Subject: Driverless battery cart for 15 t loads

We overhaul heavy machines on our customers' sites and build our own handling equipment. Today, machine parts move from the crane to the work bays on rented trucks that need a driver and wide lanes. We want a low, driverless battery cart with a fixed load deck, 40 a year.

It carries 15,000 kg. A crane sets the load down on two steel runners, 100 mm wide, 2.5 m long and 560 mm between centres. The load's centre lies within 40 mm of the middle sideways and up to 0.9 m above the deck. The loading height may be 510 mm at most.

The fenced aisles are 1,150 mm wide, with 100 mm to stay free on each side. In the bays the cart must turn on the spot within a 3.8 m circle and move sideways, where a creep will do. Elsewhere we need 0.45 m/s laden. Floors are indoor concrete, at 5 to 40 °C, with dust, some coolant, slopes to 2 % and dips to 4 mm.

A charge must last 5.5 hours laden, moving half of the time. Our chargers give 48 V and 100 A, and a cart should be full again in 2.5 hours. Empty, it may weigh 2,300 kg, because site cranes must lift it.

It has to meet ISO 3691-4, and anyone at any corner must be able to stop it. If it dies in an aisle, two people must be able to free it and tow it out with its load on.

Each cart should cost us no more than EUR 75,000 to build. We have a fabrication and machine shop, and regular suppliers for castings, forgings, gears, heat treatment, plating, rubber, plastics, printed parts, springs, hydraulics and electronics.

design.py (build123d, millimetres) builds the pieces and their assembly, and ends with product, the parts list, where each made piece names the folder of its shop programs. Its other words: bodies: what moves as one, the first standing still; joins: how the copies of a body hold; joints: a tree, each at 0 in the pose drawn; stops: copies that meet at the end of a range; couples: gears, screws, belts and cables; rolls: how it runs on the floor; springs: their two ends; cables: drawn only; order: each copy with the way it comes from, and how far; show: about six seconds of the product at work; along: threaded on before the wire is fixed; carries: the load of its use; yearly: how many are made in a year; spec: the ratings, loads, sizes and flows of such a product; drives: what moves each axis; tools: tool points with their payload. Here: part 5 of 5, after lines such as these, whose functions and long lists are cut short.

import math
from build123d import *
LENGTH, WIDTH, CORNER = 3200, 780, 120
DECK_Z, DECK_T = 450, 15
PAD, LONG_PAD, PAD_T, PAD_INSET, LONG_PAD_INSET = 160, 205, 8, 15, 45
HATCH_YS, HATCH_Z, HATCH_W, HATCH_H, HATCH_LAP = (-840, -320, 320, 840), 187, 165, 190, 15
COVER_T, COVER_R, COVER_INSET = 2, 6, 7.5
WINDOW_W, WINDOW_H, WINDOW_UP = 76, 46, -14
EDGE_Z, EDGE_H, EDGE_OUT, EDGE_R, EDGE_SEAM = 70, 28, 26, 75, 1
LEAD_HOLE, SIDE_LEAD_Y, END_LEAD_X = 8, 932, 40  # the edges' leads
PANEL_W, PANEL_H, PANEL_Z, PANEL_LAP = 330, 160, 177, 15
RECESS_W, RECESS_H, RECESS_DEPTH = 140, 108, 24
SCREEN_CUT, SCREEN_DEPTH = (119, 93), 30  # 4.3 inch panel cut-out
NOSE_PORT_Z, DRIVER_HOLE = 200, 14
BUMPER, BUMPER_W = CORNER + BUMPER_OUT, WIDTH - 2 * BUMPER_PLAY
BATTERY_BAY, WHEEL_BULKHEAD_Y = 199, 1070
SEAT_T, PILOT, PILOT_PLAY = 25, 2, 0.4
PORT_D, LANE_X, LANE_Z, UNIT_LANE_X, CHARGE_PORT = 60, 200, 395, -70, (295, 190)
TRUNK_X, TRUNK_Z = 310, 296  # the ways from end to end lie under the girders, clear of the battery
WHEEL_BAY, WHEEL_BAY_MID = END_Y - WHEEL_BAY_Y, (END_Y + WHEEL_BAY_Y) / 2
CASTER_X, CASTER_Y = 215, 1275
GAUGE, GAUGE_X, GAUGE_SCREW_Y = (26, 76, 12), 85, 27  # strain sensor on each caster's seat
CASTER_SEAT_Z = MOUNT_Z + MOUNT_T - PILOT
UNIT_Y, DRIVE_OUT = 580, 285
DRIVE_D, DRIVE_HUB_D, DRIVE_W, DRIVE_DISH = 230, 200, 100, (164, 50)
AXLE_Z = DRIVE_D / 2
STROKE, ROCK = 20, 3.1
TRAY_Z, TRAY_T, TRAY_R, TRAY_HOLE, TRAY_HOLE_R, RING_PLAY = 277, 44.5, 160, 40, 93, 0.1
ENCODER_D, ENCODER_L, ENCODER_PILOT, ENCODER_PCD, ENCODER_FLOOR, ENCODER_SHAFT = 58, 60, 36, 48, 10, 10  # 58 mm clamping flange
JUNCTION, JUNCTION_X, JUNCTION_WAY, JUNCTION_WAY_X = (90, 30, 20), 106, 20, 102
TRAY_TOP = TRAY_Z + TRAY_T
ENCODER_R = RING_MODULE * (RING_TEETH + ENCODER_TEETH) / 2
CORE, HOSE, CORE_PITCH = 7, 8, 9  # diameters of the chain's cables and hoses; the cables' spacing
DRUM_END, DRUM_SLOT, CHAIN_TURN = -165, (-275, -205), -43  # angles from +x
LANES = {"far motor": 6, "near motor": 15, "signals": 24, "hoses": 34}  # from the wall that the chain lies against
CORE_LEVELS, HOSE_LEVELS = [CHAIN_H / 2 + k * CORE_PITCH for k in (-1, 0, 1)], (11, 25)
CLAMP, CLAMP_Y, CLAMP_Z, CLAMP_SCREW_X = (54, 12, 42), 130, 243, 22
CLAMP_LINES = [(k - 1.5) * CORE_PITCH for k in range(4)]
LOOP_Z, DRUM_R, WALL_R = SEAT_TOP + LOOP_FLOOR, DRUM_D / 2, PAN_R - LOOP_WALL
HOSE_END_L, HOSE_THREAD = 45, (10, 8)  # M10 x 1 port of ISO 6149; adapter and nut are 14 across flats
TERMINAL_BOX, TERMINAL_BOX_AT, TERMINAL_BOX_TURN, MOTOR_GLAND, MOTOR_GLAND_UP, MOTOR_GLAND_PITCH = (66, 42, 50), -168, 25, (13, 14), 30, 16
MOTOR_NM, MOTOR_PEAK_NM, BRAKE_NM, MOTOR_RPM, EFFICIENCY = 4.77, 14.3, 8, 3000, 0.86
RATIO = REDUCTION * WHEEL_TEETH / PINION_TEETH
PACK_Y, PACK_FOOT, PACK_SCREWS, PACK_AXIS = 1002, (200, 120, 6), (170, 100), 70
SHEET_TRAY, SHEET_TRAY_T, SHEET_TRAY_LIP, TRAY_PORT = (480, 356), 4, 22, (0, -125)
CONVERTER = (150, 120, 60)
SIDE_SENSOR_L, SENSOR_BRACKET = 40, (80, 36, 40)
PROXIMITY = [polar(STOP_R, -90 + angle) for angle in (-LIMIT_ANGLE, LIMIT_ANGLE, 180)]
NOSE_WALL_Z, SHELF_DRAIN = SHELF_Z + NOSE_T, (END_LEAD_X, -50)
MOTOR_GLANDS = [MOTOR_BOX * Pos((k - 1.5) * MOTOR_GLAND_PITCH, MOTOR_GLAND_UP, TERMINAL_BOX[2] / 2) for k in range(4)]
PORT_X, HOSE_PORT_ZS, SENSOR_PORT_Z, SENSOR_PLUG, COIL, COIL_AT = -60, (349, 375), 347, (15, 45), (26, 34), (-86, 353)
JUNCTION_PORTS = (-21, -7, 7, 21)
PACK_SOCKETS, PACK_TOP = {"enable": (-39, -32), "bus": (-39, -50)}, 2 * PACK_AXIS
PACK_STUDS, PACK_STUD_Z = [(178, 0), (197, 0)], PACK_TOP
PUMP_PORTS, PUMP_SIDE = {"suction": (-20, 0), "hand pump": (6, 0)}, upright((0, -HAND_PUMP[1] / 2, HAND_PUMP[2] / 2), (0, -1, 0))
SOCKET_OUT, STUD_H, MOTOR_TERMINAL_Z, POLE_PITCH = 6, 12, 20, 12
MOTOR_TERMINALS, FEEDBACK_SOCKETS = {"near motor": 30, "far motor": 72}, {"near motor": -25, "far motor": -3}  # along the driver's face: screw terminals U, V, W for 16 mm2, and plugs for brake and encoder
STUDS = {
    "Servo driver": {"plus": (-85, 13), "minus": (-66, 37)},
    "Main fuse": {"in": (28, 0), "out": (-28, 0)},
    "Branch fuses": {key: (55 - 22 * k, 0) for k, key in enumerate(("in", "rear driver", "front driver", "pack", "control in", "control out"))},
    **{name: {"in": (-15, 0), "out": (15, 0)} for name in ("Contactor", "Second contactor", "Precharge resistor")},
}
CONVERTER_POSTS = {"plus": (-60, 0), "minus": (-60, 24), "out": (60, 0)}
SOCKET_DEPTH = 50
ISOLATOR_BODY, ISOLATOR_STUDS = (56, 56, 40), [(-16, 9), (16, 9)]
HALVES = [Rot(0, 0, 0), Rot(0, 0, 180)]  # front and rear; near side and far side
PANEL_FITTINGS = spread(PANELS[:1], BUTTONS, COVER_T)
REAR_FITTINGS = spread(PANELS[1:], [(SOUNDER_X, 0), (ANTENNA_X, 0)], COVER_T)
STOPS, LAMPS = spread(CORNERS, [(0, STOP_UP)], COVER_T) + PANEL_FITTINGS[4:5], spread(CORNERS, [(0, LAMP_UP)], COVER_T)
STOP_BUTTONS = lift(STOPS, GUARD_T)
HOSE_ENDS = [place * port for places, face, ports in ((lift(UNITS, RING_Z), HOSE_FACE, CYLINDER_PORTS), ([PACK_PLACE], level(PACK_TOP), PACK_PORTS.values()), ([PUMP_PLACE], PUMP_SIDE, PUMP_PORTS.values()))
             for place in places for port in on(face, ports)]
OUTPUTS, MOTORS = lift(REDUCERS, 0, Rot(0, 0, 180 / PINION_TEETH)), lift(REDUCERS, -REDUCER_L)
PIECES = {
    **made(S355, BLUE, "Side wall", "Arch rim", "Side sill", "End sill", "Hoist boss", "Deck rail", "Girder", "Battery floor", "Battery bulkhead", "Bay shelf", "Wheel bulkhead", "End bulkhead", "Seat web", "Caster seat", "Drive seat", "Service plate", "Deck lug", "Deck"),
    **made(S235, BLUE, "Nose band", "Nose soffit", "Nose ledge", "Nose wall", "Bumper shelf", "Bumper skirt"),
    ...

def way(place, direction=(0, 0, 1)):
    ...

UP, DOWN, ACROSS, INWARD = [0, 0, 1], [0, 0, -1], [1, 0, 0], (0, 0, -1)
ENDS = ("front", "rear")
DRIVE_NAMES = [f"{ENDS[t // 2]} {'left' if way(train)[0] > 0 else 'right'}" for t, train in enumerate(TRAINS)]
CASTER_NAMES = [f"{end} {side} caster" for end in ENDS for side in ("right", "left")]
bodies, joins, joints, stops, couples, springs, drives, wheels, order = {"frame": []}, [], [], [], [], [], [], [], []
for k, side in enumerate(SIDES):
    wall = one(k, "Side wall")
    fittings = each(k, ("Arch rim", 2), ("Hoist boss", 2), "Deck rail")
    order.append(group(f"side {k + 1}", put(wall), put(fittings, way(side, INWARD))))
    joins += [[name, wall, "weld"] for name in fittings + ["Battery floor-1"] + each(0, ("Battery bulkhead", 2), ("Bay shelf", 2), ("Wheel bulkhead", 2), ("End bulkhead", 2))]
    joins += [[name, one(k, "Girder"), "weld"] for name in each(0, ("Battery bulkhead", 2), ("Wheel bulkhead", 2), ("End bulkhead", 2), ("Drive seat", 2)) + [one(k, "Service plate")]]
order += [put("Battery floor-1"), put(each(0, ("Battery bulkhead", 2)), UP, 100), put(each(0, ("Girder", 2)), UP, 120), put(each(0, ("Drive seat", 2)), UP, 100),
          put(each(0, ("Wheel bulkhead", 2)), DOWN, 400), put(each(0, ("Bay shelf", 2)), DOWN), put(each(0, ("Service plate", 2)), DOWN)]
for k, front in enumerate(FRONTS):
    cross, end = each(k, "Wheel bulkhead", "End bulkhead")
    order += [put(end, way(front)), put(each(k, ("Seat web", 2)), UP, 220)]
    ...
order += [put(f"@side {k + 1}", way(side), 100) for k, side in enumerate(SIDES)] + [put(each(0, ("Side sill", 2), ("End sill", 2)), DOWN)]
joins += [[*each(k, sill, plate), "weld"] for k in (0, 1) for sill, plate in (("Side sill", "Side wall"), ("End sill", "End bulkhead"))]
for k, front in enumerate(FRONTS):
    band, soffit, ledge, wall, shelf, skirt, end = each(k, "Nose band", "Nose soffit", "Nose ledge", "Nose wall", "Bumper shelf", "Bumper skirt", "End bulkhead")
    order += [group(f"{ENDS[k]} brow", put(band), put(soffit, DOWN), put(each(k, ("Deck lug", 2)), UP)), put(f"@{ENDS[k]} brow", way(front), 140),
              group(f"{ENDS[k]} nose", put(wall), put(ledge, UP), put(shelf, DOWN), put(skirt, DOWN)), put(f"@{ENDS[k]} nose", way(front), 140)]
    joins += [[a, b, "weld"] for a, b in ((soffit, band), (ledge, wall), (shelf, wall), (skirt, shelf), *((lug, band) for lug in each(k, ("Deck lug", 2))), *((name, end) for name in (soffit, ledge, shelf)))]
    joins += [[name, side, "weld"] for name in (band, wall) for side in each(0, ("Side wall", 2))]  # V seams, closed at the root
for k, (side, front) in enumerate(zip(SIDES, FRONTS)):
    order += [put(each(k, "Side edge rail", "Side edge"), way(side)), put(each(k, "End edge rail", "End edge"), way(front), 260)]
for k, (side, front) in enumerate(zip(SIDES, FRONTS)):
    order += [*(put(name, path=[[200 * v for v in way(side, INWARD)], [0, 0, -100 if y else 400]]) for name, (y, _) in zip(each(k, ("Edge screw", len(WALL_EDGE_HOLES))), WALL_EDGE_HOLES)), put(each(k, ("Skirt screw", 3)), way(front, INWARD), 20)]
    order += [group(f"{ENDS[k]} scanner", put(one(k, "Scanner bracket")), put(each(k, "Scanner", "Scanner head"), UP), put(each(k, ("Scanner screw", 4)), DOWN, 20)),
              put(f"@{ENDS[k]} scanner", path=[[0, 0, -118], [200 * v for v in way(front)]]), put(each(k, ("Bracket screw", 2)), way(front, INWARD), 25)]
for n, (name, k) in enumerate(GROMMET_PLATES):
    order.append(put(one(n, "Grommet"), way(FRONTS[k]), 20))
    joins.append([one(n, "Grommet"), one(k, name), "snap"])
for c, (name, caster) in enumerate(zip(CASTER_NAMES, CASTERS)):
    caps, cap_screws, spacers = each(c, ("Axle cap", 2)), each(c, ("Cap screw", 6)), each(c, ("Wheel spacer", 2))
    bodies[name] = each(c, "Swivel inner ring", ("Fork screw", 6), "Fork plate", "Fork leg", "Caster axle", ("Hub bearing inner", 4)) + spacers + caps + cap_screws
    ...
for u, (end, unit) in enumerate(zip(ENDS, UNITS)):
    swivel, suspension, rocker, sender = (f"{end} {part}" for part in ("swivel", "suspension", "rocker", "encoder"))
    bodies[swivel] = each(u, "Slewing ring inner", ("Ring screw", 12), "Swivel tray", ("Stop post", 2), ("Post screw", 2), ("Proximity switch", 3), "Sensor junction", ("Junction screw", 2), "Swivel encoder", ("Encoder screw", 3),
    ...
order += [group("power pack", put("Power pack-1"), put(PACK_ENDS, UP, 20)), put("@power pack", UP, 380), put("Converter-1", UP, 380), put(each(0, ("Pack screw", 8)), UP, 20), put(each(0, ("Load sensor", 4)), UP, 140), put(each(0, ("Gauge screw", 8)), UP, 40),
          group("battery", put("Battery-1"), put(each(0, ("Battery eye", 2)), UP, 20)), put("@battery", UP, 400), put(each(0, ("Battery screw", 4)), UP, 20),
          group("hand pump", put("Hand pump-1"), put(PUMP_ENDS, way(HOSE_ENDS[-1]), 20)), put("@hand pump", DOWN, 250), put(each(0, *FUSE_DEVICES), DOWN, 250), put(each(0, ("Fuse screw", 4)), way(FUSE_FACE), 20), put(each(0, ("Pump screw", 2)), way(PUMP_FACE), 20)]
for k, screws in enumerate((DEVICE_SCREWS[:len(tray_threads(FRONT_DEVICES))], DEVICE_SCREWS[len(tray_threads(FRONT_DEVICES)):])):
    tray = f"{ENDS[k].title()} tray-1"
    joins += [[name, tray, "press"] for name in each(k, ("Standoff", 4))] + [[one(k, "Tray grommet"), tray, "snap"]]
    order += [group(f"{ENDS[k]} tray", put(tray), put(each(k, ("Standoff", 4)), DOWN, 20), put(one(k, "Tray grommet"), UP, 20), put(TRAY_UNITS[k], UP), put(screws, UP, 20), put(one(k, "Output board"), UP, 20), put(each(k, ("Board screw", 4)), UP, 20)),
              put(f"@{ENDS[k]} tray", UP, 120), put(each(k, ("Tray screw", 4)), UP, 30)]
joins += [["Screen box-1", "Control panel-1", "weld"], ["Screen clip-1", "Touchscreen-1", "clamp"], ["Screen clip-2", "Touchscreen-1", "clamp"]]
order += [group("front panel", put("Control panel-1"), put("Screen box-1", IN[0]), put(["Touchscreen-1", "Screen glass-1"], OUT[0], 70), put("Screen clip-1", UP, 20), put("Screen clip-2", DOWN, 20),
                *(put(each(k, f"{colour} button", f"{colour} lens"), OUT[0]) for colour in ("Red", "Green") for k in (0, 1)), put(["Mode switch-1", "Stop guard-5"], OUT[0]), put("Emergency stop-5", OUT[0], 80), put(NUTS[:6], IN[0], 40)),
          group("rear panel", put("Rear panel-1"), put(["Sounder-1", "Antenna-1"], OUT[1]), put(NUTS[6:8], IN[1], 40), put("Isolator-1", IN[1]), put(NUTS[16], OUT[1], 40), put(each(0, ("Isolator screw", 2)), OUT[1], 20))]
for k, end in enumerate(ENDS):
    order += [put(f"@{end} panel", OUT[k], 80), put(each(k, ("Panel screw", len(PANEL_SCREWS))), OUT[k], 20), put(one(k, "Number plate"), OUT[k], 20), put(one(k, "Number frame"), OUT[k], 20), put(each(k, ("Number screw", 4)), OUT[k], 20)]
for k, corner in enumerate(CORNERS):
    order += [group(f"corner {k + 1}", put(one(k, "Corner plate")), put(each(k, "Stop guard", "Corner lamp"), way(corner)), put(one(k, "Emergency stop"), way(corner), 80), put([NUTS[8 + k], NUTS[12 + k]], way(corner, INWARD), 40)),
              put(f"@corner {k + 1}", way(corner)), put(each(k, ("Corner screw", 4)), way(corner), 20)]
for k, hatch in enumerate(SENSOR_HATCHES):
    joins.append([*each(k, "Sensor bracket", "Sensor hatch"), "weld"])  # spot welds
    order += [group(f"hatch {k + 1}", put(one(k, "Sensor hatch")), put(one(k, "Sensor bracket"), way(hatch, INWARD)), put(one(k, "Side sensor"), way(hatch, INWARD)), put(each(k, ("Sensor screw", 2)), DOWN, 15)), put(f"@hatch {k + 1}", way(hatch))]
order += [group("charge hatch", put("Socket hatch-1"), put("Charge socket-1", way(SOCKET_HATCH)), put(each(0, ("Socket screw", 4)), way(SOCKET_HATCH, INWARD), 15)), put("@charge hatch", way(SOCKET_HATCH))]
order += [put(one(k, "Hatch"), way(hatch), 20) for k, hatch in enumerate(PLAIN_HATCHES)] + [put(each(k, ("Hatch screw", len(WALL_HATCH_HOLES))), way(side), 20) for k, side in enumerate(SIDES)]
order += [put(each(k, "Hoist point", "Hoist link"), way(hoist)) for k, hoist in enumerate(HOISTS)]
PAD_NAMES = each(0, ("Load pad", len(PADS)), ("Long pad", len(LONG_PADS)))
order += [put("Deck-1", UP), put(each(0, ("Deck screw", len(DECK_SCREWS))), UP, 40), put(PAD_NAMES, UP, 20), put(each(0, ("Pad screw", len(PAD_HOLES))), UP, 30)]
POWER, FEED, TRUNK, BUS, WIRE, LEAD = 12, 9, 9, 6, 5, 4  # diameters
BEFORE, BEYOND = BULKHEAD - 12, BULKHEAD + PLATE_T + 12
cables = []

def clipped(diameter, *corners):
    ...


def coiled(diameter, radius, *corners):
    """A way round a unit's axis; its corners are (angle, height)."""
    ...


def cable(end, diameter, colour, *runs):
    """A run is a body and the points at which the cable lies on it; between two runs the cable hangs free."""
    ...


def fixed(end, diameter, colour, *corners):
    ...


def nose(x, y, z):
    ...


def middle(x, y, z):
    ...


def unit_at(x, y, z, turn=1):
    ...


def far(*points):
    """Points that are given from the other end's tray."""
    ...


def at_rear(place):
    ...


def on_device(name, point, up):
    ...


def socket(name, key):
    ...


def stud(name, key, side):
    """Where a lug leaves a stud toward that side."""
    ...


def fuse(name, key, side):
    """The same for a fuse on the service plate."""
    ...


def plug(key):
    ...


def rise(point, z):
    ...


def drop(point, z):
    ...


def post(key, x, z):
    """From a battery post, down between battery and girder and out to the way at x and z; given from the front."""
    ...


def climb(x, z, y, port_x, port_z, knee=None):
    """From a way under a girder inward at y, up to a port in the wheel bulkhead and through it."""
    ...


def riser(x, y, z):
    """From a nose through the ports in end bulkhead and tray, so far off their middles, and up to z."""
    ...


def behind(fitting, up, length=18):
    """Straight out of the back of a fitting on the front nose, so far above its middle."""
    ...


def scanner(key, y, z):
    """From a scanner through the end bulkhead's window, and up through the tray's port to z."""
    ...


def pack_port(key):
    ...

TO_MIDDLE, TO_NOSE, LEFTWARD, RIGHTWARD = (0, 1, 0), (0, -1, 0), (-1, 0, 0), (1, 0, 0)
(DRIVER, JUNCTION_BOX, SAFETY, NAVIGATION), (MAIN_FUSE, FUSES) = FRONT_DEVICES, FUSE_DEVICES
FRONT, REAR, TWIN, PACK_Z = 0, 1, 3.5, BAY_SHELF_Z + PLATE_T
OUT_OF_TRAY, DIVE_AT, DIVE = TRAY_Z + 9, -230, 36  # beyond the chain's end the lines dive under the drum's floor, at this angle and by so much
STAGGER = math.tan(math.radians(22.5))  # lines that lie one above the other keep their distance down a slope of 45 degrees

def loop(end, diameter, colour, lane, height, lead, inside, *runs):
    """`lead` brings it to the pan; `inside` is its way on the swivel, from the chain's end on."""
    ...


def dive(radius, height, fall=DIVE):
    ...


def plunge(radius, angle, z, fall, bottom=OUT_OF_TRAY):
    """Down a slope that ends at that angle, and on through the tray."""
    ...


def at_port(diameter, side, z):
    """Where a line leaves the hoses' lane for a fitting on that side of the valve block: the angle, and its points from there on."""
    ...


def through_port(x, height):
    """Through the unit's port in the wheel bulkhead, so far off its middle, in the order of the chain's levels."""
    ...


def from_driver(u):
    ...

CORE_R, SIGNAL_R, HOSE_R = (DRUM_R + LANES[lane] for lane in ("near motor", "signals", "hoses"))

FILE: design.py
for k, end in enumerate(ENDS):
    swivel, rocker = f"{end} swivel", f"{end} rocker"
    # Motors, brakes and encoders: through the chain, down through the tray's holes to a clamp, and in a free bow to the motor's glands.
    # Each bow is cut a quarter longer than its chord, and then bends to no less than 60 (8.5 diameters) over the whole stroke.
    for motor, turn, hole, column, feedback in (("near motor", 1, -270, 0, CORE_LEVELS[0]), ("far motor", -1, -450, CORE_PITCH, CORE_LEVELS[2])):
        lines = [("green", "signals", feedback, SIGNAL_R, FEEDBACK_SOCKETS[motor], -CORE_PITCH, 0),
                 *(("orange", motor, height, CORE_R, MOTOR_TERMINALS[motor] + turn * (1 - n) * POLE_PITCH, column, n) for n, height in enumerate(CORE_LEVELS))]
        for (colour, lane, height, radius, terminal, port_x, n), x, gland in zip(lines, CLAMP_LINES, MOTOR_GLANDS):
            angle, z, longer = hole - math.degrees(math.asin(x / radius)), LOOP_Z + height, n * CORE_PITCH * (1 - STAGGER)
            if turn > 0:
                inside = coiled(CORE, radius, (DRUM_END, z), *plunge(radius, angle, z, 55 + longer))
            else:
                inside = coiled(CORE, DRUM_R + LANES[lane], *dive(DRUM_R + LANES[lane], height), (-310, z - DIVE)) + coiled(CORE, radius, (-360, z - DIVE), *plunge(radius, angle, z - DIVE, 25 + longer))
            y = math.sqrt(radius ** 2 - x ** 2)
            under = clipped(CORE, *(unit_at(x, v, w, turn) for v, w in ((y, OUT_OF_TRAY), (y, CLAMP_Z), (CLAMP_Y + CLAMP[1] / 2, CLAMP_Z))))
            mouth = MOTORS[0 if turn > 0 else 1] * gland
            loop(k, CORE, colour, lane, height, from_driver(terminal) + through_port(port_x, height), inside + under,
                 (rocker, [(middle(*(mouth * Pos(0, 0, MOTOR_GLAND[1])).position), Vector(way(mouth, INWARD)))]))
    # The unit's sensors and lock valve. Their trunk and the cylinder's lead go into the back of the junction.
    height = CORE_LEVELS[1]
    loop(k, CORE, "grey", "signals", height, [*rise(socket(SAFETY, "unit"), 421), (120, -70, 421), (10, 90, 419), (UNIT_LANE_X - 19, 112, 416), *through_port(-19, height + 7)],
         coiled(CORE, SIGNAL_R, *dive(SIGNAL_R, height), *plunge(SIGNAL_R, -360, LOOP_Z + height - DIVE, 25, TRAY_Z)))
    angle, tail = at_port(WIRE, 1, SENSOR_PORT_Z)
    cable(k, WIRE, "yellow", (swivel, [(point, -direction) for point, direction in tail[::-1]] + coiled(WIRE, HOSE_R, (angle, SENSOR_PORT_Z), (-360, SENSOR_PORT_Z), (-360, TRAY_Z))))
    box_z, under, high = TRAY_Z - JUNCTION[2] - 3, TRAY_Z - 37, TRAY_Z - 25
    ports = [drop(unit_at(JUNCTION_X, y, box_z), under) for y in JUNCTION_PORTS]
    switches = [rise(unit_at(x, y, TRAY_Z - 12), high) for x, y in PROXIMITY]
    encoder_plug = unit_at(ENCODER_D / 2 + 1, -ENCODER_R, TRAY_TOP - ENCODER_FLOOR - ENCODER_L + 10)
    for corners in ([*switches[0], unit_at(-100, -140, high), unit_at(-100, -48, high), unit_at(50, -48, under), *ports[1]],
                    [*switches[1], unit_at(134, -120, high), unit_at(134, -60, under), unit_at(134, JUNCTION_PORTS[2], under), *ports[2]],
                    [*switches[2], unit_at(JUNCTION_X, 150, high), unit_at(JUNCTION_X, 80, under), *ports[3]],
                    [encoder_plug, encoder_plug + Vector(30, 0), unit_at(JUNCTION_X, -130, encoder_plug.Z), unit_at(JUNCTION_X, -70, under), *ports[0]]):
        cable(k, LEAD, "yellow", (swivel, clipped(LEAD, *corners)))
    # On the tray
    fixed(k, BUS, "violet", *rise(socket(JUNCTION_BOX, "board"), 396), *drop(plug("bus"), 396))
    fixed(k, BUS, "violet", *rise(socket(JUNCTION_BOX, "driver"), 415), *drop(socket(DRIVER, "bus"), 415))
    fixed(k, BUS, "violet", *rise(socket(JUNCTION_BOX, "safety"), 400), *drop(socket(SAFETY, "bus"), 400))
    fixed(k, WIRE, "yellow", *rise(socket(SAFETY, "driver"), 431), (-60, -90, 431), *drop(socket(DRIVER, "stop"), 431))
    # In the nose; the panel's lead reaches a green button at the front and the sounder at the rear.
    fixed(k, BUS, "black", *scanner("stop", -20, 400), *drop(socket(SAFETY, "scanner"), 400))
    fixed(k, LEAD, "yellow", nose(END_LEAD_X, -BUMPER, EDGE_Z), nose(*SHELF_DRAIN, EDGE_Z), nose(*SHELF_DRAIN, NOSE_PORT_Z + 10), *riser(18, -10, 408), *drop(socket(SAFETY, "end edge"), 408))
    fixed(k, WIRE, "yellow", *behind(STOP_BUTTONS[1], -TWIN), nose(60, -24, NOSE_PORT_Z), *riser(21, 0, 416), *drop(socket(SAFETY, "stops"), 416))
    fixed(k, WIRE, "yellow", *behind(STOP_BUTTONS[1], TWIN), *behind(STOP_BUTTONS[0], TWIN)[::-1])
    fixed(k, LEAD, "grey", *behind(LAMPS[0], TWIN), nose(-60, -24, NOSE_PORT_Z), *riser(-21, 0, 380), *drop(plug("lamps"), 380))
    fixed(k, LEAD, "grey", *behind(LAMPS[0], -TWIN), *behind(LAMPS[1], -TWIN)[::-1])
    fixed(k, LEAD, "grey", *behind(PANEL_FITTINGS[2], -TWIN), nose(-60, -50, NOSE_PORT_Z + 10), *riser(-17, -12, 388), *drop(plug("panel"), 388))
    # Side sensors and edges, and the load sensors, whose leads come up round the tray's lip
    for i, key, rest in ((-1, "near sensor", [(-232, 120, 398), (-232, -76, 398), (-185, -76, 398), (-150, -76, 424), (90, -76, 424), *drop(socket(SAFETY, "near sensor"), 424)]),
                         (1, "far sensor", [(232, 120, 396), (232, -80, 396), *drop(socket(SAFETY, "far sensor"), 396)])):
        back = middle(i * (WIDTH / 2 - SIDE_SENSOR_L), HATCH_YS[0], HATCH_Z + WINDOW_UP)
        fixed(k, LEAD, "grey", back, *rise(back - Vector(13 * i, 0), 324), *climb(back.X - 13 * i, 324, BEYOND + 5, i * (LANE_X + 12), LANE_Z - 18), *rest)
    y = WHEEL_BAY_MID - SIDE_LEAD_Y
    fixed(k, LEAD, "yellow", (WIDTH / 2, y, EDGE_Z), (346, y, EDGE_Z), *climb(346, 268, y, LANE_X + 23, LANE_Z - 5), (240, 120, 404), (240, -110, 404), *drop(socket(SAFETY, "side edge"), 404))
    gap = -(SHEET_TRAY[1] + WHEEL_BAY) / 4
    for i, key, z, rest in ((-1, "near caster", 374, [(-95, -168, 374), (226, -168, 374), (226, -125, 380), (226, -95, 392)]), (1, "far caster", 392, [(139, -150, 392), (139, -112, 392)])):
        start = Vector(i * (CASTER_X - GAUGE_X), -GAUGE[1] / 2, CASTER_SEAT_Z + SEAT_T + GAUGE[2] / 2)
        fixed(k, LEAD, "blue", start, *rise(Vector(start.X, gap, start.Z), z), *rest, *drop(socket(SAFETY, key), 392))

# Front panel and navigation
RED_LEFT, RED_RIGHT, GREEN_LEFT, GREEN_RIGHT, _, MODE = PANEL_FITTINGS
fixed(FRONT, WIRE, "yellow", *behind(STOP_BUTTONS[0], -TWIN), nose(-230, -40, 140), *behind(STOP_BUTTONS[4], 0, 40)[::-1])
for a, b in ((behind(GREEN_LEFT, TWIN), behind(RED_LEFT, -TWIN)), (behind(RED_LEFT, TWIN, 32), behind(RED_RIGHT, TWIN, 32)), (behind(GREEN_RIGHT, TWIN), behind(RED_RIGHT, -TWIN)), (behind(MODE, TWIN), behind(GREEN_RIGHT, -TWIN))):
    fixed(FRONT, LEAD, "grey", *a, *b[::-1])
fixed(FRONT, BUS, "violet", nose(8, RECESS_DEPTH + SCREEN_DEPTH - CORNER, NOSE_PORT_Z - 14), *riser(8, 14, 416), (8, -20, 416), (40, 35, 430), *drop(socket(NAVIGATION, "screen"), 430))
fixed(FRONT, BUS, "violet", *rise(socket(JUNCTION_BOX, "navigation"), 410), *drop(socket(NAVIGATION, "bus"), 410))
fixed(FRONT, BUS, "green", *scanner("data", -20, 409), (-8, -90, 409), (110, -66, 409), *drop(socket(NAVIGATION, "front scanner"), 409))

# 48 V runs under the near girder: from the battery to the fuses and the rear tray, and on to the front
FUSE_WAY, INNER_WAY, UPPER_WAY, KNEE = fuse(FUSES, "in", TO_NOSE).X, TRUNK_X - 18, TRUNK_Z + 14, TRUNK_Z + 14
lug = fuse(MAIN_FUSE, "in", UP)
fixed(REAR, POWER, "red", *far(*post("plus", -lug.X, TRUNK_Z - 6)), *drop(lug, TRUNK_Z - 6))
isolator = [nose(x, ISOLATOR_BODY[2] + STUD_H - CORNER, PANEL_Z + z) for x, z in ISOLATOR_STUDS]
lug, first_in = fuse(MAIN_FUSE, "out", DOWN), stud("Contactor", "in", LEFTWARD)
fixed(REAR, POWER, "red", *rise(lug, 102), *climb(lug.X, 102, 330, LANE_X + 11, LANE_Z + 11, KNEE), (LANE_X + 11, 80, 406), (isolator[0].X, 80, 406), *riser(isolator[0].X, 14, 406)[::-1], isolator[0])
fixed(REAR, POWER, "red", isolator[1], *riser(isolator[1].X, 14, first_in.Z), (8, first_in.Y, first_in.Z), first_in)
fixed(REAR, POWER, "red", stud("Contactor", "out", RIGHTWARD), stud("Second contactor", "in", LEFTWARD))
for key in ("in", "out"):
    fixed(REAR, 3, "red", lug := stud("Second contactor", key, TO_NOSE), *drop(on_device("Precharge resistor", STUDS["Precharge resistor"][key], STUD_H), lug.Z))
for key, name in (("first coil", "Contactor"), ("second coil", "Second contactor")):
    fixed(REAR, WIRE, "yellow", *rise(socket(SAFETY, key), 421), *drop(socket(name, "coil"), 421))
plus, minus = stud(DRIVER, "plus", RIGHTWARD), stud(DRIVER, "minus", TO_MIDDLE)
second_out, control = stud("Second contactor", "out", TO_MIDDLE), stud("Contactor", "in", TO_MIDDLE)
for key, diameter, y, port_x, port_z, rest in (("in", POWER, 312, LANE_X - 5, LANE_Z + 9, [(second_out.X, 125, 392), (second_out.X, 75, 392), second_out + Vector(0, 30), second_out]),
                                               ("rear driver", FEED, 258, LANE_X - 13, LANE_Z - 12, [(LANE_X - 13, 130, 376), (40, 100, 376), (15, plus.Y, plus.Z), plus]),
                                               ("control in", FEED, 242, LANE_X + 2, LANE_Z - 9, [(LANE_X + 2, 105, 376), (control.X, 95, 382), control + Vector(0, 30), control])):
    lug = fuse(FUSES, key, TO_NOSE)
    fixed(REAR, diameter, "red", lug, *climb(lug.X, lug.Z, y, port_x, port_z, KNEE), *rest)
fixed(REAR, FEED, "black", *far(*post("rear minus", -INNER_WAY, UPPER_WAY)), *climb(INNER_WAY, UPPER_WAY, 296, LANE_X - 18, LANE_Z + 4), (LANE_X - 18, 112, 400), (minus.X, 112, 400), minus)
plus, lug = stud(DRIVER, "plus", TO_MIDDLE), fuse(FUSES, "front driver", TO_MIDDLE)
fixed(FRONT, FEED, "red", *far(lug, *rise(lug + Vector(0, 110), UPPER_WAY)), *climb(-FUSE_WAY, UPPER_WAY, 270, plus.X, LANE_Z + 5), plus + Vector(0, 40), plus)
fixed(FRONT, FEED, "black", *post("front minus", -INNER_WAY, UPPER_WAY), *climb(-INNER_WAY, UPPER_WAY, 320, minus.X - 4, LANE_Z + 5), minus + Vector(0, 26), minus)
pack_minus, pack_plus = (middle(x, y - PACK_Y, PACK_Z + PACK_STUD_Z) for x, y in PACK_STUDS)
lug = fuse(FUSES, "pack", TO_NOSE)
fixed(REAR, WIRE, "red", lug, (lug.X, 345, lug.Z), (280, pack_plus.Y, lug.Z), (240, pack_plus.Y, 256), *drop(pack_plus, 256))
fixed(REAR, WIRE, "black", *far(*post("pack minus", -INNER_WAY, TRUNK_Z)), (INNER_WAY, pack_minus.Y, TRUNK_Z), *drop(pack_minus, TRUNK_Z))
for key, colour, z in (("charge plus", "red", CHARGE_PORT[1] + 10), ("charge minus", "black", CHARGE_PORT[1] - 10)):
    *top, _ = post(key, 0, TRUNK_Z - 6)
    fixed(FRONT, POWER, colour, *top, (top[-1].X, top[-1].Y, z), middle(-CHARGE_PORT[0], 24 - BATTERY_BAY, z), middle(-CHARGE_PORT[0], HATCH_YS[1], z), middle(SOCKET_DEPTH - COVER_T - WIDTH / 2, HATCH_YS[1], z))

# 24 V and data; from end to end they run under the far girder
converter = {key: middle(x, y - PACK_Y, PACK_Z + CONVERTER[2] + SOCKET_OUT) for key, (x, y) in CONVERTER_POSTS.items()}
lug = fuse(FUSES, "control out", TO_MIDDLE)
fixed(FRONT, WIRE, "red", *far(lug, *rise(lug + Vector(0, 130), TRUNK_Z)), (-FUSE_WAY, converter["plus"].Y, TRUNK_Z), *drop(converter["plus"], TRUNK_Z))
fixed(FRONT, WIRE, "black", *post("converter minus", -INNER_WAY, TRUNK_Z), (-INNER_WAY, converter["minus"].Y, TRUNK_Z), *drop(converter["minus"], TRUNK_Z))
supply = socket(JUNCTION_BOX, "supply")
fixed(FRONT, FEED, "violet", converter["out"], *climb(converter["out"].X, 280, converter["out"].Y, LANE_X - 3, LANE_Z - 10), (LANE_X - 3, 115, 385), (supply.X, 115, 403), *drop(supply, 403))
fixed(FRONT, WIRE, "grey", *post("data", INNER_WAY - 4, TRUNK_Z), *climb(INNER_WAY - 4, TRUNK_Z, 335, LANE_X - 18, LANE_Z - 11), (147, 105, 410), *drop(socket(NAVIGATION, "battery"), 410))
trunk, link = socket(JUNCTION_BOX, "trunk"), socket(SAFETY, "link")
antenna = [*behind(HALVES[REAR] * REAR_FITTINGS[1], 0, 22), nose(60, -56, NOSE_PORT_Z + 22), nose(0, -46, NOSE_PORT_Z + 4), *riser(0, -4, 418)]
for diameter, colour, x, y, port_x, port_z, front, rear in (
        (TRUNK, "violet", 298, 320, 190, 410, [(190, 138, 410), (trunk.X, 138, 410), *drop(trunk, 410)], [(-190, 138, 410), (-120, 138, 428), (trunk.X, 138, 428), (trunk.X, 0, 428), *drop(trunk, 412)]),
        (WIRE, "yellow", 309, 300, 214, 400, [(214, 100, 428), (214, -90, 428), *drop(link, 428)], [(-224, 110, 428), (-224, -166, 428), (140, -166, 428), *drop(link, 428)]),  # the stop link
        (WIRE, "black", 317, 285, 200, 418, [(200, 110, 418), *drop(socket(NAVIGATION, "antenna"), 418)], [(-200, -100, 418), *antenna[::-1]]),
        (BUS, "green", 326, 270, 207, 410, [(207, 100, 410), *drop(socket(NAVIGATION, "rear scanner"), 410)], [(-210, -125, 412), *scanner("data", -20, 412)[::-1]])):
    fixed(FRONT, diameter, colour, *front[::-1], *climb(x, UPPER_WAY - 2, y, port_x, port_z)[::-1], *far(*climb(-x, UPPER_WAY - 2, y, -port_x, port_z), *rear))

# Hoses from the power pack through the chains to both cylinders, and to the hand pump; its bus cable, and its enable from the safety controller
OVER_PACK = PACK_Z + PACK_TOP + HOSE_END_L + 28
for n, (key, height, port_z) in enumerate(zip(("cap", "rod"), HOSE_LEVELS, HOSE_PORT_ZS)):
    x, low, high, y, z = 14 * n - 144, TRUNK_Z - 18 + 10 * n, OVER_PACK + 10 * n, 369 - 12 * n, LOOP_Z + height
    start, other = rise(pack_port(f"front {key}"), high), rise(pack_port(f"rear {key}"), high + 22)
    leads = ([*far(*start, (-110, start[0].Y, high), (-220, start[0].Y, low), (-TRUNK_X, start[0].Y, low)), (TRUNK_X, y, low), *rise(Vector(x, y, low), z)], [*other, *rise(Vector(x, other[0].Y, high + 22), z)])
    fall, (angle, tail) = LOOP_Z + HOSE_LEVELS[1] - HOSE_PORT_ZS[1], at_port(HOSE, -1, port_z)
    inside = coiled(HOSE, HOSE_R, *dive(HOSE_R, height, fall), (-385, z - fall), (-420, port_z), (angle, port_z)) + tail
    for k, lead in enumerate(leads):
        loop(k, HOSE, "black", "hoses", height, lead, inside)
for key, place in zip(PUMP_PORTS, HOSE_ENDS[-2:]):
    start, port = at_rear(place * Pos(0, 0, HOSE_END_L)), pack_port(key)
    fixed(REAR, HOSE, "black", start, *rise(Vector(start.X, port.Y, start.Z), 266), (-200, port.Y, 266), (-110, port.Y, OVER_PACK), *drop(port, OVER_PACK))
port = pack_port("enable")
fixed(REAR, LEAD, "yellow", port, *climb(port.X, 330, port.Y, -LANE_X + 6, LANE_Z - 6), (-160, 100, 424), (-40, -66, 431), (150, -66, 431), *drop(socket(SAFETY, "pack"), 431))
port = pack_port("bus")
fixed(REAR, BUS, "violet", port, *climb(port.X, 330, port.Y, -LANE_X + 18, LANE_Z - 5), (-130, 100, 412), (-60, 40, 424), *drop(socket(JUNCTION_BOX, "pack"), 424))

PAYLOAD_KG = 15000
WHEEL_TURN = round(90 * (DRIVE_OUT - DRIVE_W / 2) / AXLE_Z)  # a unit steers by running its two wheels opposite ways
CRAB = {**{f"{end} swivel": 90 for end in ENDS}, **{name: 90 for name in CASTER_NAMES}, **{f"{name} wheel": -WHEEL_TURN if "left" in name else WHEEL_TURN for name in DRIVE_NAMES}}
product = {
    "name": "Heavy-duty top-load mobile robot, 15 t",
    "yearly": 40,
    "pieces": PIECES,
    "bodies": bodies,
    "joins": joins,
    "joints": joints,
    "stops": stops,
    "couples": couples,
    "springs": springs,
    "drives": drives,
    "rolls": {"along": [0, -1, 0], "wheels": wheels},
    "tools": [{"on": "Deck-1", "at": [0, 0, DECK_Z + PAD_T], "payload_kg": PAYLOAD_KG}],
    "carries": [{"on": PAD_NAMES, "newtons": 9.81 * PAYLOAD_KG}],
    "cables": cables,
    "order": order,
    "show": [
        {"move": {"roll": 900}, "seconds": 2},
        {"move": CRAB, "seconds": 1.2},
        {"move": {f"{end} suspension": STROKE for end in ENDS}, "seconds": 0.5},
        {"move": {f"{end} rocker": 3 for end in ENDS}, "seconds": 0.3},
        {"move": {f"{end} rocker": 0 for end in ENDS}, "seconds": 0.3},
        {"move": {f"{end} suspension": 0 for end in ENDS}, "seconds": 0.5},
        {"move": {name: 0 for name in CRAB}, "seconds": 1.2},
        {"move": {"roll": 0}, "seconds": 2},
    ],
    "spec": {"grams": 2000000, "volts": 48, "run_hours": 5.5,
             "loads": [{"joint": f"{DRIVE_NAMES[0]} wheel", "newton_metres": round(RATIO * max(MOTOR_PEAK_NM * EFFICIENCY, BRAKE_NM / EFFICIENCY), -1)}]},
}
